We supply and service inspection equipment for diving contractors and fish farms. They need a tethered underwater vehicle (ROV) that carries cameras, lamps and a small gripping tool to structures too deep or too costly in time for a diver.

1. Depth: 350 m, in sea and fresh water, sealed to IP68.
2. Motion: it drives along and turns about all three axes, and makes 1 m/s ahead.
3. Size: within 700 mm long, 620 mm wide and 450 mm high, tool included.
4. Mass in air: 20 kg, plus 1.2 kg for the tool and its mount.
5. Energy: our tethers carry data only, so the vehicle brings its own. Our chargers suit packs of 21.6 V nominal. It draws up to 1,040 W, and lasts 15 minutes at that.
6. Turnaround: crews change the battery on deck by hand, without opening the electronics.
7. Tether: it ends in a four-pin plug with an M24 x 1.5 coupling and a separate hook. The hook may pull 800 N straight astern.
8. Accessories: ours have six-pin plugs with the same coupling, and clamps for a 20 mm ball.
9. Tool: it holds objects up to 50 mm across with 50 N. It takes a forward pull of 200 N, as when towing 20 kg, and lifts 2 kg.
10. Sight: live pictures ahead and of the tool's work, with 10,000 lm of light.
11. Handling: it is lifted by one hand or a hook on top, which must bear 600 N.
12. Failure: without power it rises by itself, and floats level within 5 degrees.
13. Repair: a thruster can be replaced in the field without opening any sealed housing, and a fouled propeller must not break its drive.
14. Volume: 150 vehicles a year.

The designer's answer:

## Loads at 350 m and on deck

The sea presses with 1,025 x 9.81 x 350 = 3.5 MPa, so everything dry is a thick cap or a round tube. The frame must also take 800 N astern at the tether, 200 N forward at the tool and 600 N at the handle.

## Six motions, one thruster each

| Choice | Option | At the brief's limits | Verdict |
|---|---|---|---|
| Thrusters | Four level, two upright | Five motions; pitch or roll is missing | Fails need 2 |
| | Eight | All six, with about 1.9 kg more | Too heavy |
| | Six slanted | All six | Taken |
| Shaft | Rubber seal | 8 mm shaft: 1.3 m/s x 3.5 MPa = 4.7 MPa m/s | Wears, then floods the motor |
| | Flooded motor | Its 0.3 mm magnet gap is open to sand | Jams |
| | Magnetic coupling | About 6 W lost | Taken |
| Hull | One tube | 3 mm wall buckles near 5.5 MPa; each battery change opens the electronics | Loses |
| | Two capsules | Longer one buckles near 9.6 MPa | Taken |
| Lift | More dry tube | About 0.9 m more | Too long |
| | Foam | About 14 L | Taken |

The corner thrusters point 41° outboard of the fore-and-aft line and 19° up or down. The middle pair points aft and 39° up. Seen from the side, front and rear jets are opposed 185 mm apart, which gives pitch. A 2 kg load in the fingers, 343 mm ahead of the vehicle's middle, asks for 19.6 N x 0.343 m = 6.7 N m. Buoyancy alone can give 4.9 N m, but the four corner thrusters make up the whole with 6.7 / (2 x 0.185 x 0.78) = 23 N each, since 78% of their thrust lies in that view.

## Turning a propeller through a closed wall

Each thruster gives 55 N at 3,200 rpm and needs 0.45 N m, or 151 W. The outer-rotor motor is of the 250 W class. With losses it draws about 9.3 A from a driver rated at 10 A. The coupling slips at 1.3 N m, above the 0.8 N m peak, so a fouled propeller stalls the motor, and only a sudden jam makes the coupling slip. There is no reducer.

The titanium barrier is 1 mm thick: 3.5 x 14.3 / 1 = 50 MPa. Its flat end, 2.5 mm thick, sees at most 1.24 x 3.5 x (13.3 / 2.5)² = 123 MPa, against a yield of about 275. Two 686 ball bearings carry the dry rotor. Two flanged PEEK bushes carry the wet shaft and its thrust, 98 N at peak. The aluminium propeller sits on a G10 sleeve, since bare contact with titanium and stainless steel would corrode it in the sea.

## Two capsules on two rails

The electronics tube is 130 mm across with a 3 mm wall: 3.5 x 65 / 3 = 76 MPa. The battery tube is 124 mm with 2.5 mm: 87 MPa. The battery slides along the rails on two skids, a key finds its turn, and a fluted ring draws it home by hand. Two O-rings on its nose keep the power contacts dry.

It holds 36 cells, six in series and six in parallel: 21.6 V x 18 Ah = 389 Wh. At 1,040 W that is 22 minutes.

## Floating level

The foam is the 300 kg/m³ grade sold for 450 m. It sits high and the capsules low, which puts buoyancy about 20 mm above the mass. Only the foam rods in the rails and four blocks, bonded on the sides of the hull tube, sit lower. Without these blocks, 0.33 L in all, the vehicle would be 0.04 kg light in fresh water, which a squeeze of only 0.3% in 13 L of foam uses up, and at a bulk modulus of about 300 MPa it is 3.5 / 300 = 1.2% at depth (the foam's maker must confirm this); with them it is 0.04 + 0.33 x (1 - 0.3) = 0.27 kg light. Four stainless slugs in the rails trim the vehicle for the sea and come out in fresh water.

## Where the pulls go

- **Tether:** an A-frame leads the hook's pull into the rear saddle. The eye is 71 mm above the upper frame screws, so 800 N gives 57 N m. Two legs of 18 x 10 mm see about 105 MPa at those screw holes.
- **Tow:** the bracket is clamped to both rails. Its screws press each rail with about 770 N, which gives some 600 N of friction in all. Four pins back it up. The yoke's feet see about 30 MPa.
- **Handle:** a 12 mm bar of 120 mm span sees at most 600 x 120 / 4 / 170 = 106 MPa, and its foot plates about 90 MPa. A hook slid to one end puts up to 180 MPa on one plate, below the yield of about 275.

## Tool, eyes and light

A sealed, self-locking actuator pulls a rod with 400 N. Each finger gets 200 x 13.7 / 41 = 67 N at its tip, and they open to 64 mm. On a 50 mm bar they splay by about 16° each, and alone they would push it out with 2 x 67 x sin 16° = 37 N, which a 2 kg load across it makes 42 N, more than friction holds. So each finger carries a 4 mm claw that closes in front of the bar. One claw lies above the fingers and one below, so they pass each other. The finger's 200 x 13.7 = 2,740 N mm then gives 46 N at the tip, on a lever of 35.5 mm, and 24 N at the claw, on 46.6 mm. Across the bar that is 46 x 0.93 + 24 x 0.69 = 59 N a side. One camera looks ahead; the other, tilted 45°, looks between the fingertips. Two lamps give 6,000 lm each.

## Pieces and processes at 150 a year

| Pieces | Material | Process | What it asks of the shape |
|---|---|---|---|
| Hull, battery, pod and camera bodies | 6061-T6 | Turned, drilled, hard anodised | Round seats, blind screw holes |
| Saddles, cradles, bracket bars, claws | 6061-T6 plate | Laser-cut, drilled; side bars also milled | Flat outlines |
| Side and nose plates, decks, trays | 5052-H32 | Laser-cut; most are bent | Even thickness |
| Arms, pod lugs | 6063-T6 | Extruded, sawn, drilled; arms also notched | One section |
| Ducts, inlet spiders, pod noses | PA6-GF30 | Moulded, 900 of each | Draft, parting at a rim |
| Shells, bezel, top housings | PC-ABS | Moulded, painted | 2.5 mm walls (4 mm for the bezel's face), draft |
| Propellers | A356 | Investment cast, reamed | Blades as cast |
| Wet shafts, barriers | Titanium grade 2 | Turned | Steps from few chuckings |
| Motor shafts | Stainless 420 | Turned, hardened, ground | Plain journals |
| Floats | Closed-cell foam | Milled or sawn | Stacked flat layers |
| Cell cages; skids | ABS V0; PA12 | Moulded; printed | Draft; none |

Motors, magnets, bearings, bushes, seals, cells, camera and LED modules, sockets, valves and the actuator are bought.

## Leads that never enter the hull

Every outside cable ends in a wet plug on the hull's front cap. Thruster cables are 6.5 mm with 13 mm plugs, which pass 14 mm holes in the side plates. A pilot loop runs through the tether's plug: with the tether off or the battery drawn, the battery's contacts are dead. A leak opens the same loop.

## Building and mending it

Thrusters, electronics, battery and gripper are built apart. The frame is screwed up round its middle float, and then takes the front, rear and side floats, the shells, deck, arms and thrusters. The hull is clamped in from below with the rails, the cables are plugged in, and battery and bracket follow. To change a thruster, undo two lap screws and the arm's foot, pull one plug, tie a cord to it as the old cable comes out, and draw the new plug in with that.

## Check against the brief

| Need | Verdict |
|---|---|
| 1 Depth, IP68 | To be tested, seals above all; by calculation the longer tube buckles at 2.7 times the pressure |
| 2 Motion | Six motions: met. 1 m/s: to be tested; drag about 114 N with a coefficient of 1 over 558 x 399 mm, thrust about 140 N |
| 3 Size | Met: 558 mm wide, 399 mm high, and 695 mm long with the claws at their furthest |
| 4 Mass | **Missed:** 24.9 kg, and 0.5 kg more with sea weights, against 21.2 kg. A question for the buyer: will this do, with the hook as the usual lift, or must metal come out of frame and caps, and foam with it? |
| 5 Energy | 21.6 V: met. 1,040 W: met at that voltage, with 48 A; a full pack at 25.2 V would give 1,210 W, so the controller must cap the power too. 15 minutes: 22 by calculation, to be tested at 8 A a cell. A charging lead must come with the vehicle, and isn't in the model yet: it fits the battery's plug, bridges its pilot contacts, and is made up at its other end to suit the buyer's chargers |
| 6 Battery change | One ring frees the capsule and the electronics stay shut: met. To be tested: whether wet hands can turn the ring against its O-rings. The contacts must be wiped dry |
| 7 Tether | Pull and coupling met: about 105 MPa at worst, against a yield of about 275. The tether's plug must bridge the two pins that carry no data, or the battery stays off. A question for the buyer: do the tethers leave two pins free? |
| 8 Accessories | Met: a six-pin M24 x 1.5 socket and a 20 mm ball on the deck |
| 9 Tool | Opens to 64 mm. To be tested: the 67 N, and the hold on 50 mm, by calculation 59 N a side with the claws. Friction there holds 2 x (46 + 24) x 0.3 = 42 N, against the 20 N of a 2 kg load. A flat-sided object may be too deep to lie behind the claws: over 39 mm at a width of 50 mm, and over 32 mm at 30 mm. On such objects the claws press with as little as about 41 N, so for these they come off, with two screws each. Lift: met by calculation, but on a 50 mm bar only with the claws. Tow: the frame takes the 200 N, but the grip's friction holds only about 2 x 67 x 0.3 = 40 N, so a tow line must loop behind the gripper head's ears |
| 10 Sight | 12,000 lm: met. Two live pictures: to be tested, with the second camera's supply |
| 11 Handling | Met: 180 MPa at worst, with the hook at one end |
| 12 Failure | To be tested: by calculation 0.27 kg light in fresh water at the surface, and about 0.12 kg at 350 m, where the foam's squeeze costs some 0.15 kg; 0.47 kg light in the sea, level within 2°. **Missed** with a dense 2 kg load: the self-locking gripper keeps it, and the vehicle stays down. Either the gripper gets a release that works without power, or the buyer agrees to hauling by the tether's hook |
| 13 Repair | New thruster: met, with six screws and one outside plug. Fouled propeller: to be tested; by calculation the motor stalls at 0.8 N m, and in a sudden jam the coupling slips at 1.3 N m |
| 14 Volume | Processes suit it; not costed |

These trade-offs remain, and the misses and doubts among them stay open:

- Deep-water foam and thick metal cost the mass target.
- The fresh-water margin is about 1% of the vehicle's mass, which may still be finer than my mass estimate, so a tank trim and the foam's squeeze at 350 m decide whether more foam is added; each litre adds 0.3 kg. The model below has no lighter frame or caps, and can't be released before that trim is done and the buyer has answered on the mass, the tether's two pins and the load that the gripper keeps.
- Six thrusters at 55 N would draw 1,206 W, so the controller caps the current at 48 A.
- The actuator's size must be confirmed with its maker.
- The pod tail's lock screw has only 3 mm of acetal to hold in, so it must pass a shaking test before release.
- Motor leads pass an unlined hole and rely on potting; the hole needs rounded edges, which the model lacks.
- The welded cells have no springs.
- Water can stand in the joint between hull tube and bulkhead, which must be packed with grease against corrosion.
- The camera screws' thread, the second camera's supply and the shells' warp need checking on the first vehicle.

design.py (build123d, millimetres) builds the pieces and their assembly, and ends with product, the parts list, where each made piece names the folder of its shop programs. Its other words: bodies: what moves as one, the first standing still; joins: how the copies of a body hold; joints: a tree, each at 0 in the pose drawn; loops: pins that close a linkage; cables: drawn only; order: each copy with the way it comes from, and how far; show: about six seconds of the product at work; slack: loose by nature, but captive; along: threaded on before the wire is fixed; carries: the load of its use; yearly: how many are made in a year; spec: the ratings, loads, sizes and flows of such a product; drives: what moves each axis; tools: tool points with their payload; balances: it walks, flies, swims or balances. Part 1 of 5:

FILE: design.py
"""Six-thruster inspection ROV for 350 m. The bow points to -x, port is -y."""
import functools
import math
from bisect import bisect
from collections import namedtuple
from itertools import accumulate

from build123d import *


SIDES = (-1, 1)  # port, starboard
SLIP = 0.03  # a side, off every spigot that enters a seal bore
BOND = 0.02  # a side, round everything that is bonded on a seat
SMALL_CORD, LARGE_CORD, SQUEEZE = 1.5, 3, 0.2  # O-rings

# ---- Thrusters: the middle of the port duct's outlet, then the bearing and the rise of its jet
THRUSTERS = {"front": ((-208, -231, 197), -41, -19), "middle": ((11, -188, 240), 0, 39), "rear": ((168, -237, 229), -139, 19)}
# Along a thruster, z runs from the pod to the outlet at 0, and x points inboard
DUCT_OUTSIDE, DUCT_INSIDE, DUCT_Z = (53.5, 55.6, 56.4), (49.9, 51.3, 52), (0, -25, -46)
SPOKES, SPOKE_W, GUARD_T, GUARD_RING_R, SPIDER_T, SPIDER_RIB, MOULD_DRAFT = 6, 3, 5, 26.5, 4, (2.6, 3.5), 2
DUCT_SCREW_R, HUB_SCREW_R, NOSE_SCREW_R, NOSE_SEAT_Z, NOSE_WALL = 54.2, 15, 17.5, -175, 2.5
POD_R, BARREL_R, DOME_Z = 24.5, 26, -167
NOSE_Z, CAP_Z, STEP_Z, SEAM_Z, SHOULDER_Z, TAIL_END_Z = -161, -147, -133, -93, -50, -42
TAIL_R, TAIL_SPIGOT_R, GLAND_Z, GLAND_SEAT, WIRE_WAY_R = 19, 11, -154, 23, 13.6
CAP_SEAL_R, POD_PILOT_R, POD_BORE_R, CAP_THREAD, TAIL_THREAD = 22.5, 21, 19.3, 44, 44
TAIL_LAND_R, TAIL_LAND_L, TAIL_LOCK_Z, TAIL_LOCK_L, HUB_INSERT_L = 23, 6.5, -89.5, 4, 6
CAP_FACE_Z, CAP_GROOVES, BARRIER_GROOVE, CAP_TRENCH, TRENCH_R = -134, (-145, -141.8), -74.8, (8, 14.5), 14.5
WEB_Z, SPIGOT_END_Z, BARRIER_Z, BARRIER_R, BARRIER_TIP = (-104.5, -95.5), -72, (-91.5, -77, -70), (13.3, 14.3), 2.5
BAY_R, BAY_MOUTH_R, BAY_Z, FLUSH_Z, FLUSH_R, FLUSH_D = 23.5, 21.5, -130, -56, 10.7, 3
STATOR_Z, STACK, STATOR_R, POST_R, POST_END_Z = -131, 20, 17.5, 9, -109  # frameless motor 3520
Cup = namedtuple("Cup", "r bore length magnets")
MOTOR_CUP, DRIVE_CUP, CUP_FLOOR, CUP_HUB = Cup(21.2, 19.75, 26, STACK), Cup(18.8, 16.8, 16.5, 10), 1.5, 3
MOTOR_SHAFT_R, MOTOR_SHAFT_BODY_R, BEARING_R, BEARING_W, BACK_BEARING_Z, FRONT_BEARING_Z, WAVE_GAP = 3, 4, 6.5, 5, -136, -102, 0.6  # bearings 686
COUPLING_Z, DRIVEN_HUB_R, HUB_BORE, WET_JOURNAL_R, PROP_SHAFT_R = -87.5, 8.5, (12, 12), 5, 4
BUSH_R, BUSH_L, BUSH_FLANGE_R, BUSH_FLANGE_T, BUSH_BORE, THRUST_WASHER_T = 6, 9, 9, 1, 10.1, 1  # flanged bushes ISO 3547, 10 x 12 x 10
PROP_R, PROP_HUB_R, PROP_Z, PROP_PITCH, BLADES, DRIVE_PIN_Z = 49.5, 10, (-39, -18.7), 60, 3, -37.5
PROP_BORE_R, HUB_SLEEVE_PROUD, HUB_SLEEVE_BOND, HUB_POCKET_PLAY = 6, 0.7, 0.05, 0.2  # the last two a side
HUB_FLANGE_R, HUB_FLANGE_FLATS, HUB_FLANGE_TOP, DRIVE_PIN_L, DRIVE_SLOT = 8.3, 14, -34, 12, (3.2, 13.4, 1.1)  # the slot: width, length and corner
BLADE_ROWS = [(7, 5.5, 3.4), (18, 10, 3), (28, 15, 2.6), (38, 20, 2.2), (51, 25.5, 1.8)]  # radius, half chord, thickness
BLADE_EDGE, PROP_CLOCK, SPINNER_R, SPINNER_TIP, SHAFT_END_Z, LOCK_WASHER_T = 1.2, 45, 7.5, 6, -7, 2
SPINNER_SPOT, LUG_SPOT = (3, 4.5), (5, 23.2)  # spot faces where a drill starts: diameter, and the floor's distance from the axis
LUG_Z, LUG_L, LUG_BACK, LUG_END, LUG_HALF, LUG_SCREW_Y, LUG_SCREW_Z = -105, 24, 30, 50, 14, 9, sum(WEB_Z) / 2
ARM_T, ARM_START, LAP_X, LAP_PITCH, LAP_HOLE, CORNER_ARM = 8, 35, 40, 13, 5.1, 112  # the close holes aim a thruster within half a degree
FOOT, FOOT_T, FOOT_PITCH, FOOT_CABLE_Y, FOOT_NOTCH = 42, 6, 30, 12, 9
THRUSTER_CABLE_D, CABLE_D, WET_PLUG_D, WET_PLUG_L, PLUG_HOLE_D = 6.5, 5, 13, 22, 14  # every plug passes every hole on its cable's way

# ---- Skin. Rows as for the lofts below
WIDEST_Z, SHELL_WALL, SHELL_DRAFT, SEAM_GAP = 195, 2.5, 1.5, 0.3
BODY_ROWS = [(*row, WIDEST_Z) for row in (
    (-268, 90, 157, 273, 5, 3.5), (-259, 101, 149, 282, 5, 3.5), (-235, 116, 142, 290, 5.5, 3.5), (-200, 133, 136, 297, 5.5, 3.5), (-150, 143, 134, 300, 5.5, 3.5),
    (-60, 143, 134, 300, 6, 3.5), (60, 143, 134, 298, 6, 3.5), (150, 137, 136, 293, 5, 3.5), (212, 117, 143, 285, 4, 3.2), (257, 89, 152, 274, 3.2, 2.8),
    (284, 67, 161, 259, 2.7, 2.6), (301, 46, 169, 242, 2.4, 2.4), (312, 25, 178, 224, 2.3, 2.3))]
NOSE_X, BEZEL_X, BEZEL_T, NOSE_FULLNESS = -298, -306, 4, (4.5, 4.5, 208)
NOSE_ROWS = [(*row, *NOSE_FULLNESS) for row in ((NOSE_X, 73, 146, 269), (-280, 74, 146, 276), (-250, 76, 146, 282))]
BEZEL_ROWS = [(*row, *NOSE_FULLNESS) for row in ((BEZEL_X, 70.5, 149.5, 264), (BEZEL_X + 2.5, 72.5, 147.5, 266.5), (NOSE_X - SEAM_GAP, 74, 146, 268))]
# Hollows that clear the port jets: the two ends of the axis, and radii at even steps along it
HOLLOWS = [((-185, -264, 113), (175, -260, 354), (127, 134, 140, 134, 145, 147, 148)), ((-320, -132, 236), (-135, -196, 150), (42, 56, 60))]
HOLLOW_BLENDS = (12, 8)
NOSE_BLEND = 1.5  # where the nose leaves the shoulder, so that no notch starts a crack
FAIRING_AT, FAIRING_SIZE = (192, -92, 226), (52, 36)  # the blister over each rear arm
ARM_WINDOWS = [[(-213, 210), (-259, 224.5), (-243.5, 267.5), (-206.5, 253)], [(-79, 149), (-107, 183.5), (-72.5, 211.5), (-44.5, 177)], [(213.5, 174), (171.5, 188.5), (187.5, 231), (232.5, 216.5)]]  # x, z
DECK_Z, DECK_T, DECK_SEAM_X, DECK_BEND_X, DECK_SLOPE, CROWN_BLEND = 345, 2, -108, 108, 7, 3
TOP_FOOT_Z, TOP_FOOT, TOP_CROWN, DECK_PLAN = 270, (-274, 88, 256, 74), (-226, 40, 215, 35), (-224, 38, 216, 33)  # front x and radius, rear x and radius
ROOF_BLEND = 1.5  # inside the top housing
SPRUE_RUN, SPRUE_RELIEF_D = 10, 7  # each deck has a hole over its housing's sprue, under the badge and, down the slope, under the ball's flange
HATCH, HATCH_PAST = (-239, 60, 208, 52), 4  # opening in the shell under the top housing; its axis lies past the seam, so that its ends have draft
HANDLE_SPAN, HANDLE_D, HANDLE_TOP, HANDLE_BEND, FOOT_PLATE, FOOT_SCREW_Y = 120, 12, 393, 16, (16, 36, 5), 12.5
BADGE_X, BADGE_D, BADGE_T, BADGE_SCREW = -180, 60, 1, 26
SADDLE_SCREW_Y, DECK_SCREWS = 28, [(x, side * 24.5) for x in (-100, -10) for side in SIDES]
PORT_X, BALL_RUN, TETHER_RUN = 89, 23, 74  # the last two are measured down the slope from the deck's bend
BALL_D, BALL_Z, BALL_FLANGE, BALL_SCREW_R, PORT_CAP_R, PORT_CAP_L, PORT_THREAD = 20, 23, (48, 7), 18, 15.5, 18, 24
PORT_THREAD_L, PORT_MOUTH_R, PORT_CAP_DEPTH, PORT_CAP_THREAD_Z, PORT_CAP_GROOVE = 10, 8, 9.7, (1.2, 7.2), (9, 11)  # the groove: its two radii
EYE_Z, EYE_COLLAR, EYE_RING, EYE_THREAD, EYE_PLAY = 311, (16, 14), (9.5, 3), (8, 14), 1.5
STAY_END_X, STAY_Z, STAY_H, STAY_HALF, STAY_LEG, STAY_WINDOW, STAY_SCREW_PITCH = 225, 304, 30, (26, 9), 5, (15, 125), (16, 38)
PLUG_AT, PLUG_WAY, PLUG_CAP_R, PLUG_CAP_L, PLUG_RIBS, PLUG_RIB = (110, -211, 248), (0.7, 0.2, 0.68), 17.5, 44, 8, (4.5, 1.5, 0.6)  # a rib's pitch, width and height

# ---- Frame
PLATE_Y, PLATE_T, PLATE_BEND_R, PLATE_Z, PLATE_LOBE_Z, FACET_PAST_ARM = 108, 6, 10, (160, 268), 148, 32
FRAME_T, SADDLE_X, BEAM_X, SHOULDER_TOP = 10, (-154, HANDLE_SPAN / 2), -HANDLE_SPAN / 2, 276
SADDLE_SCREW_Z, BEAM_SCREW_Z, BEAM_FOOT_Z, SADDLE_BAR = (180, 240), (228, 254), 218, 14
PLATE_WINDOWS = [(-143, -106, 174, 246), (-100, -70, 218, 246), (-44, 48, 174, 246), (72, 122, 174, 246)]
FACET_WINDOWS = {"front": (30, 62, 170, 206), "rear": (30, 56, 230, 256)}  # along the facet from its bend, and z
UPPER_TABS, LOWER_TABS, SADDLE_TAB, TAB_W = [(-214, 287.5), (-151, 288.5), (128, 282.5), (180, 281.5)], [(-151, 148), (10, 148), (110, 149)], (80, 291), 10  # x (y on the saddle) and z of each shell screw
FLOAT_FOOT_Z, FLOAT_KEEL, FLOAT_Z, FLOAT_STEPS = 147, (42, 159), (168, 289), ((72, 293), (50, 313), (43, 327), (36, 337))  # keel and steps: half width and z
FLOAT_LEG_Y, FLOAT_PIN_Z, FLOAT_PIN_X, WING_T, CHEEK_FLOAT, WINDOW_FLOAT, BOW_FLOAT_Z = 73, 257, (-120, 0, 80, 122), (16, 10), (34, 34, 44), (10, 30, 156), (165, 209)
NOSE_PLATE_X, NOSE_PLATE_T, NOSE_PLATE = -252, 3, (66, 176, 266)
SHELF_Z, SHELF_HALF, SHELF_BEND, SHELF_RUN, SHELF_L = 187, 26, 45, 12, 28  # the last two from the bend: to the camera, and to the end
STANDOFFS = [(side * y, z) for y, z in ((31, 214), (33, 259)) for side in SIDES]
CAMERA_Z, CAMERA_WELL_X, LAMP_Y, LAMP_Z, BEZEL_SCREW = 232, -268, 48.5, 196, (52, 240)
Optic = namedtuple("Optic", "r body bore floor glass_r glass_t thread screw screw_r")
CAMERA, LAMP, OPTIC_L = Optic(28, 23.5, 19, 12, 22, 10, 53, 4, 19), Optic(19, 16, 12, 28, 14, 8, 35, 3, 13), 46

# ---- Pressure hull and battery. Along them z is the vehicle's x, and y points up
HULL_Z, HULL_R, TUBE_WALL, HULL_WALL, BATTERY_WALL, LINER_T = 93, 65, 5, 3, 2.5, 2
HULL_ENDS, FRONT_FACE, FRONT_FLOOR, SPIGOT_L, SPIGOT_STEP, RADIAL_SCREW_IN, LARGE_GROOVES = (-163, 96), -175, 15, 25, (0.6, 9.5), 6.5, (14, 20)
BULKHEAD_Z, RING_Z, RING_R, RING_THREAD = (50, 63, 114), (101, 120, 126), 67.5, 126
HULL_FLOAT, HULL_FLOAT_X = (96, 58, 44), (-62, 28)  # reach from the hull's axis, height and length; the middles, ahead of the bracket's clamp plates and behind them
RING_LIP_R, FLUTES, FLUTE_D, FLUTE_DEPTH, FLUTE_L = 60.4, 18, 14, 2, 20
BATTERY_R, BATTERY_ENDS, BATTERY_NOSE, BATTERY_BACK, BATTERY_BORE_R = 62, (127, 246), (52, 77, 89), 258, 48.5
PORT_RING_R, PORT_GRID, BATTERY_VALVE_AT, ANODE, HULL_ANODE_AT, FRAME_ANODE_AT = 40, (19, 20), (0, -30), (32, 11, 10), (0, -24.5), (76, 116)
NOSE_STEP, NOSE_PLAY, NOSE_GROOVES, NOSE_CORD, CUP_LEAD_IN = (0.5, 107), 0.1, (103.5, 110.5), 2, (0.6, 2)
CONNECTOR_D, CONNECTOR_FLANGE, CONNECTOR_SCREW_R, CONNECTOR_BARREL, CONNECTOR_TAIL_R = 25, (46, 3), 19, (20, 13), 7
CONTACT_PITCH, CONTACTS = 10, {0: (4, 10), 90: (1, 5)}  # the poles and the pilots: each pair's clock, diameter and engagement
KEY_R, KEY_PIN, KEY_OUT, NOSE_LEAD_IN, HULL_PIN_X, LOCATING_PIN_L = 56, (4, 20), 12, (3, 8), -156, 12
SKID_W, SKID_PLAY, SKID_LEAD_IN, SKID_FLOOR = 14, 0.2, (3, 8), 8
CELL_PITCH, CELL_R, CELL_L, CAGE_L, PACK_END, BUS_T, PACK_DISC_T = 19.6, 9.25, 65, 20, 240.3, 0.3, 1
CAGE_R, CAGE_HUB_R, CAGE_WEB, CAGE_WAY_R, CAGE_NOTCH_R, CAGE_NOTCH_AT, CAGE_CORE_R, CAGE_DRAFT = 48.3, 5.2, 2, 3.3, 2.5, 47.8, 1.6, 0.6
CAGE_BLEND = 1  # at both edges of the web
CELL_BAY_D = 18.75  # for 18650 cells, which are 18.6 across at most
BUS_R, BUS_TAB_R, WELD_SLIT = (13, 45.5), 54.5, (8, 0.8)
SLEEVE_R, SLEEVE_LINING_R, SLEEVE_ENDS, SLEEVE_FLANGE, SLEEVE_SCREW_R, CAP_BORE_R = (55.5, 57.1), (47.6, 48.8), (153, 244.8), 3, 52, 49
SLEEVE_RIBS, SLEEVE_RIB_W, SLEEVE_RAMP, SLEEVE_KEYS, SLEEVE_KEY_PLAY, SLEEVE_KEY_BACK = 12, 3, 10, (210, 330), 0.3, 51.5
PULL_SCREW_X, PULL_REACH, PULL_T = 50, 50, 10
TRAY_Y, TRAY_T, TRAY_HALF, TRAY_END, TRAY_SCREW, TRAY_SPACER, BOARD_LIFT, BOARD_T = 14, 2, 52, 49, (14, 26), (40, 35), 6, 1.6
TRAY_RIM = (54.7, 5)  # on the bulkhead: inside radius and height
DRIVER_BOARD, POWER_BOARD, CONTROL_BOARD, PROTECTION_D = (48, 48), (96, 84), (96, 62), 86
DRIVER_HOLES, POWER_HOLES, CONTROL_HOLES = [(-20, 20), (20, -20)], [(a * 44, b * 38) for a in SIDES for b in SIDES], [(a * 44, b * 27) for a in SIDES for b in SIDES]
DRIVER_AT, POWER_AT, CONTROL_AT, VIDEO_AT, VIDEO_SCREW_X = [(side * 25.5, z) for z in (-100, -49, 2) for side in SIDES], -17, -94, -61, 28
THERMAL_PAD, DRIVER_PAD, POWER_PADS = (30, 24), (-3, -5), [(-35, -14, 90), (35, -14, 90), (22, 14, 0)]  # under the switches and the converter: x, y and turn

# ---- Rails, tool bracket and gripper
RAIL_Y, RAIL_Z, RAIL_R, RAIL_WALL, RAIL_ENDS, RAIL_PLUG_R, RAIL_PLUG_L, RAIL_SCREW_Z = 77, 37, 16, 2, (-208, 234), 16.5, 16, 29
BLOCK_ENDS, BLOCK_PIN, WEIGHT_L, PLUG_SCREW_IN, RAIL_VENTS = (-7, 13), 9, 31, 7.5, (-180, -100, 150)  # a block is measured from its screw
BAR_Y, BAR_T, BAR_H, BAR_END, BAR_JOG, BAR_RISE = 94, 10, 21, 57, (-135, -110), (20, 34)
UPRIGHT_X, UPRIGHT_TOP, CLAMP_SCREW_X, CLAMP_TOP, CLAMP_INBOARD, CLAMP_SPARE_Y = (-34, 0), 49, (-29, -5), 59, 65, 92
CLAMP_HEEL, CLAMP_RAMP, CLAMP_WELL = 2, 2.5, (7.5, 4)
CROSS_BAR_X, CROSS_BAR_SCREW_Z, STUD_X, YOKE_X = (-69, 35), 11, 50, -233
CROSS_BAR_Z, CROSS_BAR_WAIST, SEAT_ANGLE, BRACKET_PIN = (2, 14), 50, 45, (4, 10)
SPARE_HOLE_X, YOKE_ARCH, YOKE_BELLY = (-97, -44, 9), (55, 67), (25, 50, 49)  # the belly: its two half widths, and z
GRIPPER_Z, GRIPPER_R, GRIPPER_ENDS, GRIPPER_SEAL_R, GRIPPER_THREAD = 80, 18, (-284, -205), 15, 28
GRIPPER_FLOOR, GRIPPER_CHAMFER, ACTUATOR_L = 7, 5, 60
HEAD_WALL, HEAD_FRONT, HEAD_H, HEAD_HALF, HEAD_SLOT = (-298, -290), -328, 24, 42, (29, 7, -318)  # the slot's middle, width and end
CHEEK_TOP, CHEEK_FRONT, CHEEK_HALF, HEAD_SCREW, GUIDE_PLAY, PIVOT_SEAT, PIVOT_SHOULDER = 7, -317, 25, (4, 9), 0.15, -4.8, (4, 12)
FINGER_PIVOT, FINGER_L, FINGER_W, FINGER_T, FINGER_SLIT, CROSS_PIN_X = (20, -312), 41, 10, 5, 5.4, 6.3
CLAW_T, CLAW_W, CLAW_BACK, CLAW_SCREW_X = 4, 8, -23, (-36, -27)
CLAW_HOLLOW, CLAW_SWEEP = (-39.2, -29.8, 26.5), 60  # the hollow's middle and radius, from the finger's pivot: round a 50 mm bar, and clear of the other finger when shut
CROSSHEAD, CROSSHEAD_Z, CLEVIS_ROOT, ROD_R, ROD_PIN_Z, GRIP_STROKE = (20, HEAD_H), (-328, -307), -320, 3, -324, (-6.2, 7)
ROD_NOSE_R, ROD_BUSH_R, ROD_BUSH_L, WIPER_L, FINGER_PIN = 6.5, 5, 6, 2, (4, 20)


# ======== Sketch and hole helpers

Via = namedtuple("Via", "x y")  # a point that an arc between its two neighbours passes through
COARSE = {2.5: 0.45, 3: 0.5, 4: 0.7, 5: 0.8, 6: 1, 8: 1.25}
CLEARANCE = {2.5: 2.9, 3: 3.4, 4: 4.5, 5: 5.5, 6: 6.6}
X, Y, Z = Vector(1, 0, 0), Vector(0, 1, 0), Vector(0, 0, 1)


def outline(points, plane=Plane.XY):
    """A face through corners (x, y). A third number rounds the corner, or chamfers it if negative."""
    path = []
    for k, point in enumerate(points):
        here = Vector(*point[:2])
        if len(point) == 2:
            path.append((here, isinstance(point, Via)))
            continue
        back, on = ((Vector(*points[(k + step) % len(points)][:2]) - here).normalized() for step in (-1, 1))
        half = math.radians(back.get_angle(on)) / 2
        leg = point[2] / math.tan(half) if point[2] > 0 else -point[2]
        crown = [(here + (back + on).normalized() * point[2] * (1 / math.sin(half) - 1), True)] if point[2] > 0 else []
        path += [(here + back * leg, False), *crown, (here + on * leg, False)]
    path = [(plane.from_local_coords(at), via) for at, via in path]
    edges = []
    for k, (at, via) in enumerate(path):
        (after, arc), beyond = path[(k + 1) % len(path)], path[(k + 2) % len(path)][0]
        if not via and (after - at).length > 1e-6:
            edges.append(Edge.make_three_point_arc(at, after, beyond) if arc else Edge.make_line(at, after))
    return Face(Wire(edges))


def half_section(*points):
    """The half section (r, z) of a piece that is turned about z."""
    return outline(points, Plane.XZ)


def both_halves(points):
    """The corners of a symmetric outline, from those of its right half."""
    flip = lambda p: Via(-p.x, p.y) if isinstance(p, Via) else (-p[0], *p[1:])
    return [*points, *(flip(p) for p in reversed(points) if p[0] != 0)]


def window(x0, x1, y0, y1, r):
    return [(x0, y0, r), (x1, y0, r), (x1, y1, r), (x0, y1, r)]


def pear(front, front_r, rear, rear_r, less=0):
    """Two round ends on the x axis and their tangents, drawn in by less."""
    a, b = front + front_r, rear - rear_r
    lean = (front_r - rear_r) / (b - a)
    flank = lambda x, r, side: (x + (r - less) * lean, side * (r - less) * math.sqrt(1 - lean ** 2))
    return [flank(a, front_r, 1), Via(front + less, 0), flank(a, front_r, -1), flank(b, rear_r, -1), Via(rear - less, 0), flank(b, rear_r, 1)]


def seal_groove(face_r, wall_r, z, cord, way=1):
    """An O-ring groove about z in the face at face_r that seals on wall_r; way is that of the section along z."""
    root = wall_r + math.copysign(cord * (1 - SQUEEZE), face_r - wall_r)
    a, b = z - way * cord * 2 / 3, z + way * cord * 2 / 3
    return [(face_r, a), (root, a), (root, b), (face_r, b)]


def polar(r, degrees):
    return r * math.cos(math.radians(degrees)), r * math.sin(math.radians(degrees))


def circle_of(r, count, start=0):
    return [polar(r, start + 360 * k / count) for k in range(count)]


def hole(at, along, d, depth, **more):
    """A drilled hole; more: countersink, ream, or flat for a flat bottom."""
    return dict(at=tuple(Vector(at)), along=tuple(Vector(along)), d=d, depth=depth, **more)


def tapped(at, along, size, length, pitch=None):
    """A tapped hole with that length of full thread, drilled two pitches deeper."""
    step = pitch or COARSE[size]
    return hole(at, along, round(size - step + 0.01, 1), round(length + 2 * step, 1), tap=size, tap_depth=length, **({"pitch": pitch} if pitch else {}))


def reamed(at, along, d, depth):
    return hole(at, along, round(d - 0.2, 1), depth, ream=d)


def drills(holes):
    """What the holes take away; threads are plain, at their major diameter."""
    cutters = []
    for h in holes:
        r, depth = h.get("ream", h["d"]) / 2, h["depth"]
        mouth = [(r, -2)]
        if "tap" in h:
            mouth = [(h["tap"] / 2, -2), (h["tap"] / 2, h["tap_depth"]), (r, h["tap_depth"])]
        if "countersink" in h:
            mouth = [(h["countersink"] / 2, -2), (h["countersink"] / 2, 0), (r, h["countersink"] / 2 - r)]
        profile = half_section((0, -2), *mouth, (r, depth), (0, depth + (0 if h.get("flat") else 0.6 * r)))
        cutters.append(Solid.revolve(profile, 360, Axis.Z).moved(Plane(h["at"], z_dir=h["along"]).location))
    return cutters


def facing(at, way, across=None):
    """The place whose z points that way."""
    return Plane(at, x_dir=across, z_dir=way).location


# ======== Lofted bodies

# Rows: x, half width, z from, z to, fullness above and below (2 an ellipse, 6 nearly square), height of the widest line


def flank(row, draft, past):
    """The port half of the outline across x, from past the crown round to past the keel. With draft, crown, keel and ends all fall away outboard."""
    x, half, low, high, upper, lower, mid = row
    lean, fine = math.tan(math.radians(draft)), []
    sweep = lean * x / BODY_ROWS[-1][0]
    for k in range(401):
        turn, (rise, power) = k * math.pi / 400, (high - mid, upper) if k <= 200 else (low - mid, lower)
        out, up = (half + past) * round(math.sin(turn), 9) ** (2 / power) - past, abs(round(math.cos(turn), 9)) ** (2 / power)
        fine.append(Vector(x - sweep * out, -out, mid + (rise - math.copysign(lean, rise) * out) * up))
    run = [0, *accumulate((b - a).length for a, b in zip(fine, fine[1:]))]
    spots = [(bisect(run, s := run[-1] * k / 20) - 1, s) for k in range(1, 20)]
    points = [fine[0], *(fine[i] + (fine[i + 1] - fine[i]) * ((s - run[i]) / (run[i + 1] - run[i])) for i, s in spots), fine[-1]]
    ways = [Vector(way * sweep, way, -lean).normalized() * (run[-1] / 20) for way in SIDES]
    return Edge.make_spline(points, ways, parameters=list(range(21)), scale=False)


def even(rows):
    """Rows at even steps, on curves that pass through the given ones and never overshoot them."""
    steps = [math.hypot(b[0] - a[0], max(abs(v - u) for u, v in zip(a[1:4], b[1:4]))) for a, b in zip(rows, rows[1:])]
    rates = [[(v - u) / h for u, v in zip(a, b)] for a, b, h in zip(rows, rows[1:], steps)]
    slopes = [rates[0], *([2 * p * q / (p + q) if p * q > 0 else 0 for p, q in zip(a, b)] for a, b in zip(rates, rates[1:])), rates[-1]]
    out, count = [], min(max(round(sum(steps) / 15), 12), 40)
    for i in range(count):
        s, k = i * sum(steps) / (count - 1), 0
        while k < len(steps) - 1 and s > steps[k]:
            s, k = s - steps[k], k + 1
        t, h = s / steps[k], steps[k]
        out.append([(1 + 2 * t) * (1 - t) ** 2 * a + t * (1 - t) ** 2 * h * p + t * t * (3 - 2 * t) * b + t * t * (t - 1) * h * q for a, b, p, q in zip(rows[k], rows[k + 1], slopes[k], slopes[k + 1])])
    return out


def inside(rows, wall, ends):
    """The rows of the room within a wall; ends: how far its first and last row move along x."""
    near = [(rows[max(k - 1, 0)], rows[min(k + 1, len(rows) - 1)]) for k in range(len(rows))]
    shifts = [ends[0], *[0] * (len(rows) - 2), ends[1]]
    return [(row[0] + shift, *(row[i] + way * wall * math.hypot(1, (b[i] - a[i]) / (b[0] - a[0])) for i, way in ((1, -1), (2, 1), (3, -1))), *row[4:])
            for row, (a, b), shift in zip(rows, near, shifts)]


def port_side(y):
    return Solid.make_box(800, 300, 500, Plane((-400, y - 300, 0)))


def half_body(rows, to=0):
    """A smooth solid through the rows, to port of y = to, drafted for a mould that opens across the vehicle."""
    flanks = [flank(row, SHELL_DRAFT, 2) for row in even(rows)]
    return Solid.make_loft([Wire([edge, Edge.make_line(edge @ 1, edge @ 0)]) for edge in flanks]) & port_side(to)


def whole_body(rows):
    flanks = [flank(row, 0, 0) for row in even(rows)]
    return Solid.make_loft([Wire([edge, edge.mirror(Plane.XZ)]) for edge in flanks])


# ======== Thruster

NOSE_SCREWS, HUB_SCREWS, DUCT_SCREWS = circle_of(NOSE_SCREW_R, 3, 60), circle_of(HUB_SCREW_R, 3, 30), circle_of(DUCT_SCREW_R, 3, 90)
LAND_END_Z = SEAM_Z + TAIL_LAND_L
CAP_THREAD_Z, TAIL_THREAD_Z = (CAP_Z + 9, CAP_FACE_Z), (LAND_END_Z + 2, LAND_END_Z + 9)
WAVE_SEAT_Z, MOTOR_CUP_Z, DRIVE_CUP_Z = BACK_BEARING_Z - WAVE_GAP, FRONT_BEARING_Z - CUP_HUB, FRONT_BEARING_Z + BEARING_W + CUP_HUB
# Only the inner rings are pressed (0.006). The front outer ring is bonded and locates the rotor; the back one slides (0.01 of play) against a wave washer
FIXED_SEAT_R, SLIDING_SEAT_R, JOURNAL_R = BEARING_R + 0.015, BEARING_R + 0.005, MOTOR_SHAFT_R + 0.003
HUB_SLEEVE_Z, HUB_SLEEVE_BORE, DRIVE_SLOT_TOP = (PROP_Z[0] - HUB_SLEEVE_PROUD, PROP_Z[1] + HUB_SLEEVE_PROUD), 2 * PROP_SHAFT_R + 0.03, DRIVE_PIN_Z + 2
THRUST_WASHER_Z = HUB_SLEEVE_Z[0] - THRUST_WASHER_T
# The pod's threads are timed: the jigs for lug, gland and lock holes screw home on them, so these holes line up inboard
TAIL_LOCK_DIMPLE = hole((TAIL_LAND_R, 0, TAIL_LOCK_Z), -X, 3.1, 1.2)
POD_HOUSING_SPOTS = [hole((BARREL_R, side * LUG_SCREW_Y, LUG_SCREW_Z), -X, LUG_SPOT[0], BARREL_R - LUG_SPOT[1], flat=True) for side in SIDES]
POD_HOUSING_HOLES = [*(tapped((LUG_SPOT[1], side * LUG_SCREW_Y, LUG_SCREW_Z), -X, 4, 10.8) for side in SIDES), TAIL_LOCK_DIMPLE]
POD_CAP_HOLES = [*(tapped((*at, NOSE_Z), Z, 3, 7.5) for at in NOSE_SCREWS), hole((WIRE_WAY_R, 0, CAP_FACE_Z - CAP_TRENCH[1]), -Z, 6, CAP_FACE_Z - CAP_TRENCH[1] - GLAND_Z + 1)]
POD_GLAND_HOLES = [hole((POD_R, 0, GLAND_Z), -X, 12.5, POD_R - GLAND_SEAT, flat=True), {**tapped((GLAND_SEAT, 0, GLAND_Z), -X, 8, 7.5, 1), "depth": 11}]
TAIL_HOLES = [*(hole((*at, SHOULDER_Z), -Z, 4, HUB_INSERT_L + 1.5) for at in HUB_SCREWS), hole((22, 0, FLUSH_Z), -X, FLUSH_D, 17), hole((FLUSH_R, 0, BARRIER_Z[2]), Z, FLUSH_D, FLUSH_Z - BARRIER_Z[2]),
              tapped((BARREL_R, 0, TAIL_LOCK_Z), -X, 3, 4.5)]
PROP_SHAFT_HOLES = [reamed((0, PROP_SHAFT_R, DRIVE_PIN_Z), -Y, 2.98, 2 * PROP_SHAFT_R + 1)]
PROPELLER_HOLES = [reamed((0, 0, HUB_FLANGE_TOP), Z, 2 * PROP_BORE_R, PROP_Z[1] - HUB_FLANGE_TOP + 1) | {"countersink": 2 * PROP_BORE_R + 0.6}]
SPINNER_SPOTS = [hole((side * SPINNER_R, 0, 0), X * -side, SPINNER_SPOT[0], SPINNER_R - SPINNER_SPOT[1], flat=True) for side in SIDES]
SPINNER_HOLES = [hole((SPINNER_SPOT[1], 0, 0), -X, 2.5, 2 * SPINNER_SPOT[1] + 1)]
LUG_HOLES = [*(hole((LUG_BACK, side * LUG_SCREW_Y, LUG_SCREW_Z - LUG_Z), -X, CLEARANCE[4], 9) for side in SIDES),
             *(tapped((LAP_X, ARM_T / 2, side * LAP_PITCH / 2), -Y, 5, ARM_T + 2) for side in SIDES)]
FOOT_SCREWS = [(ARM_T + a * FOOT_PITCH / 2, b * FOOT_PITCH / 2) for a in SIDES for b in SIDES]
MIDDLE_ARM = -THRUSTERS["middle"][0][1] - PLATE_Y


def make_pod_housing():
    """Motor bay and coupling bay, with a web between them for the front bearing and the lug's screws."""
    relief_r, pilot_r, land_r = TAIL_THREAD / 2 - 0.8, POD_PILOT_R - SLIP, TAIL_LAND_R - SLIP
    with BuildPart() as part:
        revolve(half_section(
            (CAP_SEAL_R, CAP_Z, -0.6), (POD_R, CAP_Z, -0.3), (POD_R, STEP_Z - 1.5), (BARREL_R, STEP_Z), (BARREL_R, SEAM_Z, -0.4), (land_r, SEAM_Z), (land_r, LAND_END_Z, -0.3),
            (relief_r, LAND_END_Z), (relief_r, TAIL_THREAD_Z[0]), (TAIL_THREAD / 2, TAIL_THREAD_Z[0]), (TAIL_THREAD / 2, TAIL_THREAD_Z[1], -0.6),
            (pilot_r, TAIL_THREAD_Z[1]), (pilot_r, SPIGOT_END_Z, -0.3), (POD_BORE_R, SPIGOT_END_Z, -0.5), (POD_BORE_R, WEB_Z[1]),
            (BEARING_R - 1, WEB_Z[1]), (BEARING_R - 1, FRONT_BEARING_Z + BEARING_W), (FIXED_SEAT_R, FRONT_BEARING_Z + BEARING_W), (FIXED_SEAT_R, WEB_Z[0], -0.5),
            (BAY_R, WEB_Z[0]), (BAY_R, BAY_Z), (BAY_MOUTH_R, BAY_Z), (BAY_MOUTH_R, CAP_FACE_Z + 2.5), (CAP_THREAD / 2 + 0.3, CAP_FACE_Z + 2.5), (CAP_THREAD / 2 + 0.3, CAP_FACE_Z + 0.5),
            (CAP_THREAD / 2, CAP_FACE_Z + 0.5), (CAP_THREAD / 2, CAP_Z + 8), (CAP_SEAL_R, CAP_Z + 8)), Axis.Z)
        add(drills(POD_HOUSING_SPOTS + POD_HOUSING_HOLES), mode=Mode.SUBTRACT)
    return part.part


def turned_pod_cap():
    spigot_r, relief_r = CAP_SEAL_R - SLIP, CAP_THREAD / 2 - 0.8
    with BuildPart() as part:
        revolve(half_section(
            (0, NOSE_Z), (POD_R, NOSE_Z, -0.3), (POD_R, CAP_Z, -0.3), (spigot_r, CAP_Z),
            *(p for z in CAP_GROOVES for p in seal_groove(spigot_r, CAP_SEAL_R, z, SMALL_CORD)),
            (spigot_r, CAP_THREAD_Z[0] - 1.5, -0.6), (relief_r, CAP_THREAD_Z[0] - 1.5), (relief_r, CAP_THREAD_Z[0]), (CAP_THREAD / 2, CAP_THREAD_Z[0]),
            (CAP_THREAD / 2, CAP_FACE_Z, -0.6), (POST_R + 1, CAP_FACE_Z), (POST_R + 1, STATOR_Z), (POST_R, STATOR_Z), (POST_R, POST_END_Z, -0.4),
            (SLIDING_SEAT_R, POST_END_Z, -0.8), (SLIDING_SEAT_R, WAVE_SEAT_Z), (0, WAVE_SEAT_Z)), Axis.Z)
    return part.part


def make_pod_cap():
    """Closes the motor bay over two O-rings; its post carries the stator, and the leads lie in the trench round it, potted where they pass to the penetrator.
    The back bearing enters the post 27 from home, and so centres the stator before that meets the magnets."""
    width, depth = CAP_TRENCH
    with BuildPart() as part:
        add(turned_pod_cap())
        with BuildSketch(Plane.XY.offset(CAP_FACE_Z)):
            Circle(TRENCH_R + width / 2)
            Circle(TRENCH_R - width / 2, mode=Mode.SUBTRACT)
        extrude(amount=-depth, mode=Mode.SUBTRACT)
        add(drills(POD_CAP_HOLES + POD_GLAND_HOLES), mode=Mode.SUBTRACT)
    return part.part


def nose_dome(less=0):
    r = POD_R - 0.15 - less
    lean = 1.5
    return half_section((0, NOSE_Z), (POD_R - less, NOSE_Z), (polar(r, -lean)[0], DOME_Z + polar(r, -lean)[1]), Via(polar(r, -45)[0], DOME_Z + polar(r, -45)[1]), (0, DOME_Z - r))


def nose_drains():
    """Two notches in the rim, on the inboard side."""
    notch = Solid.make_box(NOSE_WALL + 2, 3, 1.5, Plane((POD_R - NOSE_WALL - 1, -1.5, NOSE_Z - 1.5))) & Solid.revolve(nose_dome(), 360, Axis.Z).moved(Rot(0, 0, 180))
    return [Rot(0, 0, side * 35) * notch for side in SIDES]


def make_pod_nose():
    """A flooded fairing with three screw wells."""
    with BuildPart() as room:
        revolve(nose_dome(NOSE_WALL), Axis.Z)
        with Locations([(*at, NOSE_Z) for at in NOSE_SCREWS]):
            Cone(5.4, 4.9, 30, align=(Align.CENTER, Align.CENTER, Align.MAX), mode=Mode.SUBTRACT)
    with BuildPart() as part:
        revolve(nose_dome(), Axis.Z)
        add([room.part, *nose_drains()], mode=Mode.SUBTRACT)
        with Locations([(*at, NOSE_SEAT_Z) for at in NOSE_SCREWS]):
            Cone(3.4, 3.1, 16, align=(Align.CENTER, Align.CENTER, Align.MAX), mode=Mode.SUBTRACT)
            Cone(CLEARANCE[3] / 2 + 0.2, CLEARANCE[3] / 2, NOSE_Z - NOSE_SEAT_Z, align=(Align.CENTER, Align.CENTER, Align.MIN), mode=Mode.SUBTRACT)
    return part.part


def make_pod_tail():
    """Screws onto the housing, where a set screw in a dimple locks it; clamps the barrier, and carries the spider and the wet bushes. Water reaches these through the flush holes."""
    start, thread_end, seat = SEAM_Z + 0.4, TAIL_THREAD_Z[1] + 1, BARRIER_Z[2]
    with BuildPart() as part:
        revolve(half_section(
            (TAIL_LAND_R, start, -0.4), (BARREL_R - 0.1, start), Via(24, seat), (TAIL_R, SHOULDER_Z), (TAIL_SPIGOT_R, SHOULDER_Z), (TAIL_SPIGOT_R, TAIL_END_Z, -0.5),
            (BUSH_R, TAIL_END_Z, -0.3), (BUSH_R, seat, -0.3), (POD_PILOT_R, seat), (POD_PILOT_R, thread_end + 2),
            (TAIL_THREAD / 2 + 0.3, thread_end + 2), (TAIL_THREAD / 2 + 0.3, thread_end), (TAIL_THREAD / 2, thread_end), (TAIL_THREAD / 2, LAND_END_Z + 0.5), (TAIL_LAND_R, LAND_END_Z + 0.5)), Axis.Z)
        add(drills(TAIL_HOLES), mode=Mode.SUBTRACT)
    return part.part


def make_barrier():
    """The titanium thimble between the two halves of the magnetic coupling."""
    (tip, plug, end), (inside, outside), plug_r = BARRIER_Z, BARRIER_R, POD_BORE_R - SLIP
    with BuildPart() as part:
        revolve(half_section(
            (0, tip), (outside, tip, -0.4), (outside, plug), (plug_r, plug, -0.4), *seal_groove(plug_r, POD_BORE_R, BARRIER_GROOVE, SMALL_CORD),
            (plug_r, SPIGOT_END_Z), (POD_PILOT_R - 0.2, SPIGOT_END_Z), (POD_PILOT_R - 0.2, end, -0.5), (inside, end, -0.5), (inside, tip + BARRIER_TIP), (0, tip + BARRIER_TIP)), Axis.Z)
    return part.part


def back_iron(cup):
    """A cup with a seat for a ring of magnets, pressed on the motor shaft."""
    bore_r, seat = MOTOR_SHAFT_R - 0.01, cup.length - cup.magnets
    with BuildPart() as part:
        revolve(half_section(
            (bore_r, -CUP_HUB, -0.3), (MOTOR_SHAFT_BODY_R, -CUP_HUB), (MOTOR_SHAFT_BODY_R, 0), (cup.r, 0, -0.5), (cup.r, cup.length), (cup.bore, cup.length, -0.3), (cup.bore, seat),
            (cup.bore - 0.5, seat), (cup.bore - 0.5, CUP_FLOOR), (bore_r, CUP_FLOOR)), Axis.Z)
    return part.part


def make_magnet_cup():
    return back_iron(MOTOR_CUP)


def make_coupling_cup():
    """Its wall carries the flux of twelve poles at 1.4 T, so that none reaches the housing."""
    return back_iron(DRIVE_CUP)


def make_motor_shaft():
    back, collar, end = BACK_BEARING_Z + BEARING_W, MOTOR_CUP_Z - CUP_FLOOR, DRIVE_CUP_Z + CUP_FLOOR
    with BuildPart() as part:
        revolve(half_section((0, BACK_BEARING_Z), (JOURNAL_R, BACK_BEARING_Z, -0.4), (JOURNAL_R, back), (MOTOR_SHAFT_BODY_R, back), (MOTOR_SHAFT_BODY_R, collar),
                             (JOURNAL_R, collar), (JOURNAL_R, end, -0.4), (0, end)), Axis.Z)
    return part.part


def make_propeller_shaft():
    """The wet shaft: hollow hub for the driven magnets, collar for astern thrust, journal, and an M6 end. The spinner clamps hub sleeve and thrust washer on the journal's shoulder; the pin only drives."""
    collar, thrust, step = COUPLING_Z + DRIVE_CUP.magnets, BARRIER_Z[2] - BUSH_FLANGE_T - 0.2, HUB_SLEEVE_Z[1] - 0.6
    with BuildPart() as part:
        revolve(half_section(
            (0, COUPLING_Z + HUB_BORE[1]), (HUB_BORE[0] / 2, COUPLING_Z + HUB_BORE[1]), (HUB_BORE[0] / 2, COUPLING_Z),
            (DRIVEN_HUB_R, COUPLING_Z, -0.5), (DRIVEN_HUB_R, collar), (DRIVEN_HUB_R + 1, collar), (DRIVEN_HUB_R + 1, thrust, -0.5), (WET_JOURNAL_R, thrust),
            (WET_JOURNAL_R, THRUST_WASHER_Z, -0.1), (PROP_SHAFT_R, THRUST_WASHER_Z),
            (PROP_SHAFT_R, step, -0.4), (2.3, step), (2.3, step + 2), (3, step + 2), (3, SHAFT_END_Z, -0.7), (0, SHAFT_END_Z)), Axis.Z)
        add(drills(PROP_SHAFT_HOLES), mode=Mode.SUBTRACT)
    return part.part


def hub_flange(z, play=0):
    """A round with two flats, which drive the propeller."""
    with BuildSketch(Plane.XY.offset(z)) as flange:
        Circle(HUB_FLANGE_R + play)
        Rectangle(HUB_FLANGE_FLATS + 2 * play, 2 * PROP_HUB_R, mode=Mode.INTERSECT)
    return flange.sketch


def turned_hub_sleeve():
    (foot, top), bore_r, barrel_r = HUB_SLEEVE_Z, HUB_SLEEVE_BORE / 2, PROP_BORE_R - HUB_SLEEVE_BOND
    with BuildPart() as part:
        revolve(half_section((bore_r, foot, -0.3), (HUB_FLANGE_R, foot), (HUB_FLANGE_R, HUB_FLANGE_TOP, -0.5), (barrel_r, HUB_FLANGE_TOP), (barrel_r, top, -0.3), (bore_r, top)), Axis.Z)
    return part.part

def make_hub_sleeve():
    """Insulates the aluminium propeller from the wet shaft: it lines the bore, shuts in the drive pin, and stands out at both ends to take the washers."""
    foot, top = HUB_SLEEVE_Z
    with BuildPart() as part:
        add(turned_hub_sleeve())
        extrude(hub_flange(foot), top - foot, dir=Z, mode=Mode.INTERSECT)
        with BuildSketch(Plane.XY.offset(foot)):
            RectangleRounded(*DRIVE_SLOT)
        extrude(amount=DRIVE_SLOT_TOP - foot, mode=Mode.SUBTRACT)
    return part.part


def blade_chords(hand):
    """For each row: the plane across the blade, half the chord, its rise to the edge, the thickness, and the slope's secant."""
    for r, half, thick in BLADE_ROWS:
        rise = hand * PROP_PITCH * math.atan2(half, r) / (2 * math.pi)
        yield Plane((r, 0, sum(PROP_Z) / 2), x_dir=Y, z_dir=X), half, rise, thick, math.hypot(1, rise / half)


def propeller(hand):
    """The casting, with a pocket under the hub for the sleeve's flange."""
    foot = PROP_Z[0]
    sections = [outline([(-half, -rise - BLADE_EDGE * k / 2), Via(0, -thick * k / 2), (half, rise - BLADE_EDGE * k / 2),
                         (half, rise + BLADE_EDGE * k / 2), Via(0, thick * k / 2), (-half, -rise + BLADE_EDGE * k / 2)], plane)
                for plane, half, rise, thick, k in blade_chords(hand)]
    with BuildPart() as blade:
        loft(sections)
        Cylinder(PROP_R, 200, mode=Mode.INTERSECT)
    with BuildPart() as part:
        revolve(half_section((0, foot), (PROP_HUB_R, foot), (PROP_HUB_R, PROP_Z[1], -1), (0, PROP_Z[1])), Axis.Z)
        with PolarLocations(0, BLADES):
            add(blade.part)
        extrude(hub_flange(foot, HUB_POCKET_PLAY), HUB_FLANGE_TOP - foot, dir=Z, mode=Mode.SUBTRACT)
    return part.part


def reamed_propeller(hand):
    with BuildPart() as part:
        add(propeller(hand))
        add(drills(PROPELLER_HOLES), mode=Mode.SUBTRACT)
    return part.part


def make_right_propeller():
    return reamed_propeller(1)


def make_left_propeller():
    return reamed_propeller(-1)


SPINNER_Z = HUB_SLEEVE_Z[1] + LOCK_WASHER_T
SPINNER_THREAD = tapped((0, 0, SPINNER_Z), Z, 6, 10.6)


def make_spinner():
    """The propeller's nut, with a cross hole for a tommy bar; both its mouths are spot-faced, which keeps the balance. It goes on with PTFE paste in the thread, at 2 N m."""
    with BuildPart() as part:
        revolve(half_section((0, SPINNER_Z), (SPINNER_R, SPINNER_Z, -0.4), (SPINNER_R, -9), Via(6.1, -1.6), (2.2, SPINNER_TIP - 1), Via(1.2, SPINNER_TIP - 0.26), (0, SPINNER_TIP)), Axis.Z)
        add(drills([SPINNER_THREAD, *SPINNER_SPOTS, *SPINNER_HOLES]), mode=Mode.SUBTRACT)
    return part.part


def spoke_windows(inner, outer, plane):
    """The openings between the spokes, from one ring to the next."""
    with BuildSketch(plane) as windows:
        Circle(outer)
        Circle(inner, mode=Mode.SUBTRACT)
        with PolarLocations(outer / 2, SPOKES):
            Rectangle(outer + 2, SPOKE_W, mode=Mode.SUBTRACT)
        fillet(windows.vertices(), 2.5)
    return windows.sketch


def duct_wall(radii):
    return [(radii[0], DUCT_Z[0]), Via(radii[1], DUCT_Z[1]), (radii[2], DUCT_Z[2])]


def make_duct():
    """The nozzle, with the outlet guard moulded in."""
    under = Plane.XY.offset(-GUARD_T)
    with BuildPart() as guard:
        with BuildSketch(under):
            Circle(DUCT_INSIDE[0] + 1.5)
        extrude(amount=GUARD_T)
        extrude(spoke_windows(GUARD_RING_R + SPOKE_W / 2, DUCT_INSIDE[0] - 0.4, under), GUARD_T, dir=Z, taper=MOULD_DRAFT, mode=Mode.SUBTRACT)
        with BuildSketch(under):
            Circle(GUARD_RING_R - SPOKE_W / 2)
        extrude(amount=GUARD_T, taper=MOULD_DRAFT, mode=Mode.SUBTRACT)
    with BuildPart() as part:
        revolve(half_section(*duct_wall(DUCT_OUTSIDE), *duct_wall(DUCT_INSIDE)[::-1]), Axis.Z)
        add(guard.part)
        add(drills([hole((*at, DUCT_Z[2]), Z, 1.7, 7, flat=True) for at in DUCT_SCREWS]), mode=Mode.SUBTRACT)
    return part.part


def make_spider():
    """Inlet lip, inlet guard and hub in one: it carries the duct, on a pilot, from the pod's tail. A rib behind each spoke takes a knock on the duct."""
    front, back, (rib_w, rib_h), pilot_r = Plane.XY.offset(SHOULDER_Z), DUCT_Z[2], SPIDER_RIB, DUCT_INSIDE[2] - 0.15
    with BuildPart() as part:
        revolve(half_section((TAIL_SPIGOT_R + 0.1, SHOULDER_Z), (DUCT_OUTSIDE[2] - 0.15, SHOULDER_Z), (DUCT_OUTSIDE[2], back), (TAIL_SPIGOT_R + 0.05, back)), Axis.Z)
        for inner, outer in ((TAIL_R, GUARD_RING_R + 0.5), (GUARD_RING_R + 0.5 + SPOKE_W, DUCT_INSIDE[0])):
            extrude(spoke_windows(inner, outer, front), SPIDER_T, dir=Z, taper=MOULD_DRAFT, mode=Mode.SUBTRACT)
        revolve(half_section((DUCT_INSIDE[0], back), (pilot_r, back), (pilot_r - 0.2, back + rib_h), (DUCT_INSIDE[0] + 0.2, back + rib_h)), Axis.Z)
        with BuildSketch(Plane.XY.offset(back)), PolarLocations(TAIL_SPIGOT_R + 0.5, SPOKES):
            Rectangle(DUCT_INSIDE[0] - TAIL_SPIGOT_R + 0.5, rib_w, align=(Align.MIN, Align.CENTER))
        extrude(amount=rib_h, taper=MOULD_DRAFT)
        add(drills([hole((*at, SHOULDER_Z), Z, d, SPIDER_T + 1) for ring, d in ((HUB_SCREWS, CLEARANCE[3]), (DUCT_SCREWS, 2.4)) for at in ring]), mode=Mode.SUBTRACT)
    return part.part


def lug_section():
    heel = math.sqrt(BARREL_R ** 2 - LUG_HALF ** 2)
    return outline([(heel, -LUG_HALF), (LUG_BACK, -LUG_HALF, 1), (LUG_BACK, -ARM_T / 2, 1), (LUG_END, -ARM_T / 2, 1.5), (LUG_END, ARM_T / 2, 1.5),
                    (LUG_BACK, ARM_T / 2, 1), (LUG_BACK, LUG_HALF, 1), (heel, LUG_HALF), Via(BARREL_R, 0)])


def make_pod_lug():
    with BuildPart() as part:
        extrude(lug_section(), LUG_L / 2, both=True)
        add(drills(LUG_HOLES), mode=Mode.SUBTRACT)
    return part.part


def arm_section(length):
    low, high, root = ARM_T / 2, 1.5 * ARM_T, length - FOOT_T
    return outline([(ARM_START, low, 1), (root, low, 3), (root, ARM_T - FOOT / 2, 1.5), (length, ARM_T - FOOT / 2, 0.5),
                    (length, ARM_T + FOOT / 2, 0.5), (root, ARM_T + FOOT / 2, 1.5), (root, high, 3), (ARM_START, high, 2)])


def arm_holes(length):
    return [*(hole((length, y, z), -X, CLEARANCE[5], FOOT_T + 0.5) for y, z in FOOT_SCREWS),
            *(hole((LAP_X, 1.5 * ARM_T, side * LAP_PITCH / 2), -Y, LAP_HOLE, ARM_T + 1) for side in SIDES)]


def arm_notch(length):
    """Open to the foot's edge, so that the cable is laid in with its plug on."""
    y, r, mouth = ARM_T + FOOT_CABLE_Y, FOOT_NOTCH / 2, ARM_T + FOOT / 2 + FOOT_NOTCH
    return outline([(mouth, r), (y, r), Via(y - r, 0), (y, -r), (mouth, -r)], Plane.YZ.offset(length))


def arm(length):
    with BuildPart() as part:
        extrude(arm_section(length), FOOT / 2, both=True)
        extrude(arm_notch(length), FOOT_T, dir=-X, mode=Mode.SUBTRACT)
        add(drills(arm_holes(length)), mode=Mode.SUBTRACT)
    return part.part


def make_corner_arm():
    return arm(CORNER_ARM)


def make_middle_arm():
    return arm(MIDDLE_ARM)


def thruster_plane(station, side):
    (x, y, z), bearing, rise = THRUSTERS[station]
    flat, up = polar(1, rise)
    ahead, across = polar(1, bearing)
    way = Vector(flat * ahead, -side * flat * across, up)
    inboard = way.cross(Z).normalized()
    return Plane((x, -side * y, z), x_dir=inboard * (-side * math.copysign(1, inboard.Y)), z_dir=way)


def arm_plane(station, side):
    """At the lug, with y up."""
    pod = thruster_plane(station, side)
    return Plane(pod.from_local_coords((0, 0, LUG_Z)), x_dir=pod.x_dir, z_dir=pod.z_dir * math.copysign(1, pod.y_dir.Z))


STATIONS = [(station, side) for station in THRUSTERS for side in SIDES]
ARM_LENGTH = {"front": CORNER_ARM, "middle": MIDDLE_ARM, "rear": CORNER_ARM}


# ======== Frame. Plates that stand across the vehicle are drawn with x to starboard, y up and z aft


def across(x):
    return facing((x, 0, 0), X, Y)


Facet = namedtuple("Facet", "corner way inward length angle")


def facet(station, side):
    """The bent end of a side plate that a corner arm stands on."""
    plane = arm_plane(station, side)
    foot = plane.from_local_coords((CORNER_ARM, ARM_T, 0))
    way = plane.x_dir.cross(Z)
    way *= -side * math.copysign(1, way.Y)
    run = (PLATE_Y - abs(foot.Y)) / abs(way.Y)
    return Facet(Vector(foot.X, foot.Y) - way * run, way, plane.x_dir, run + FACET_PAST_ARM, math.degrees(math.asin(abs(way.Y))))


def plate_middle(x, side):
    """Where the middle of a side plate's thickness lies at x."""
    y = PLATE_Y - PLATE_T / 2
    for end in (facet("front", side), facet("rear", side)):
        start = end.corner + end.inward * PLATE_T / 2
        y = min(y, abs(start.Y) - abs(end.way.Y) * (x - start.X) / end.way.X)
    return x, side * y


def shell_screws(side):
    """The face of each tab of the frame, and the way out of it."""
    return [*((Vector(*plate_middle(x, side), z), way) for tabs, way in ((UPPER_TABS, Z), (LOWER_TABS, -Z)) for x, z in tabs), (Vector(SADDLE_X[1], side * SADDLE_TAB[0], SADDLE_TAB[1]), Z)]


def side_plate_holes(side):
    inward, holes = Y * -side, []
    for station in THRUSTERS:
        plane = arm_plane(station, side)
        on_face = lambda y, z: plane.from_local_coords((ARM_LENGTH[station], y, z))
        holes += [*(tapped(on_face(*at), plane.x_dir, 5, PLATE_T + 2) for at in FOOT_SCREWS), hole(on_face(ARM_T + FOOT_CABLE_Y, 0), plane.x_dir, PLUG_HOLE_D, PLATE_T + 1)]
    holes += [hole((x, side * PLATE_Y, z), inward, CLEARANCE[5], PLATE_T + 1) for x, z in FRAME_SCREWS]
    holes += [tapped((x, side * PLATE_Y, FLOAT_PIN_Z), inward, 5, PLATE_T + 2) for x in FLOAT_PIN_X]
    return holes + [tapped(at, -way, 3, 7.5) for at, way in shell_screws(side)[:-1]]


FRAME_SCREWS = [*((x, z) for x in SADDLE_X for z in SADDLE_SCREW_Z), *((BEAM_X, z) for z in BEAM_SCREW_Z)]
PLATE_LOBE = [(-104, PLATE_Z[0]), (-92, PLATE_LOBE_Z), (-62, PLATE_LOBE_Z), (-50, PLATE_Z[0])]  # under the middle arm


def side_plate(side):
    front, rear = facet("front", side), facet("rear", side)
    xy = lambda v, *r: (v.X, v.Y, *r)
    tip = lambda end: end.corner + end.way * end.length
    inner = lambda end: end.corner + (end.inward - Y * side).normalized() * PLATE_T / math.cos(math.radians(end.angle / 2))
    outer_face = Plane((0, side * PLATE_Y, 0), x_dir=X, z_dir=-Y)
    with BuildPart() as part:
        extrude(outline([xy(tip(front)), xy(front.corner, PLATE_BEND_R + PLATE_T), xy(rear.corner, PLATE_BEND_R + PLATE_T), xy(tip(rear)), xy(tip(rear) + rear.inward * PLATE_T),
                         xy(inner(rear), PLATE_BEND_R), xy(inner(front), PLATE_BEND_R), xy(tip(front) + front.inward * PLATE_T)], Plane.XY.offset(PLATE_Z[0])), PLATE_Z[1] - PLATE_Z[0], dir=Z)
        extrude(outline(PLATE_LOBE, outer_face), PLATE_T, dir=Y * -side)
        for at, way in shell_screws(side)[:-1]:
            run, root = Vector(*plate_middle(at.X + 1, side), at.Z) - at, PLATE_Z[way.Z > 0] - at.Z
            extrude(outline(both_halves([(TAB_W / 2, 0, 1), (TAB_W / 2 + 3, root)]), Plane(at, x_dir=run, z_dir=run.cross(Z))), PLATE_T / 2, both=True)
        for opening in PLATE_WINDOWS:
            extrude(outline(window(*opening, 6), outer_face), PLATE_T, dir=Y * -side, mode=Mode.SUBTRACT)
        for end, opening in zip((front, rear), FACET_WINDOWS.values()):
            extrude(outline(window(*opening, 6), Plane(end.corner, x_dir=end.way, z_dir=end.way.cross(Z))), PLATE_T, dir=end.inward, mode=Mode.SUBTRACT)
        add(drills(side_plate_holes(side)), mode=Mode.SUBTRACT)
    return part.part


def make_port_plate():
    return side_plate(-1)


def make_starboard_plate():
    return side_plate(1)


FRAME_HALF, SEAT_R, LEG_Y, CLAMP_GAP = PLATE_Y - PLATE_T, HULL_R + LINER_T, RAIL_Y + 8, 0.5
TOWER = [(FRAME_HALF, SHOULDER_TOP, 3), (50, SHOULDER_TOP, 5), (48, 300), (34, DECK_Z, 1)]
TOWER_WINDOW, WINDOW_HALF, WINDOW_TOP = both_halves([(36, SHOULDER_TOP - 4, 5), (26, 324, 5)]), 84, 252


def plate(edge, windows, thickness, holes):
    """A flat piece about z = 0, cut to its outline and drilled."""
    with BuildPart() as part:
        extrude(outline(edge), thickness / 2, both=True)
        for opening in windows:
            extrude(outline(opening), thickness, both=True, mode=Mode.SUBTRACT)
        add(drills(holes), mode=Mode.SUBTRACT)
    return part.part
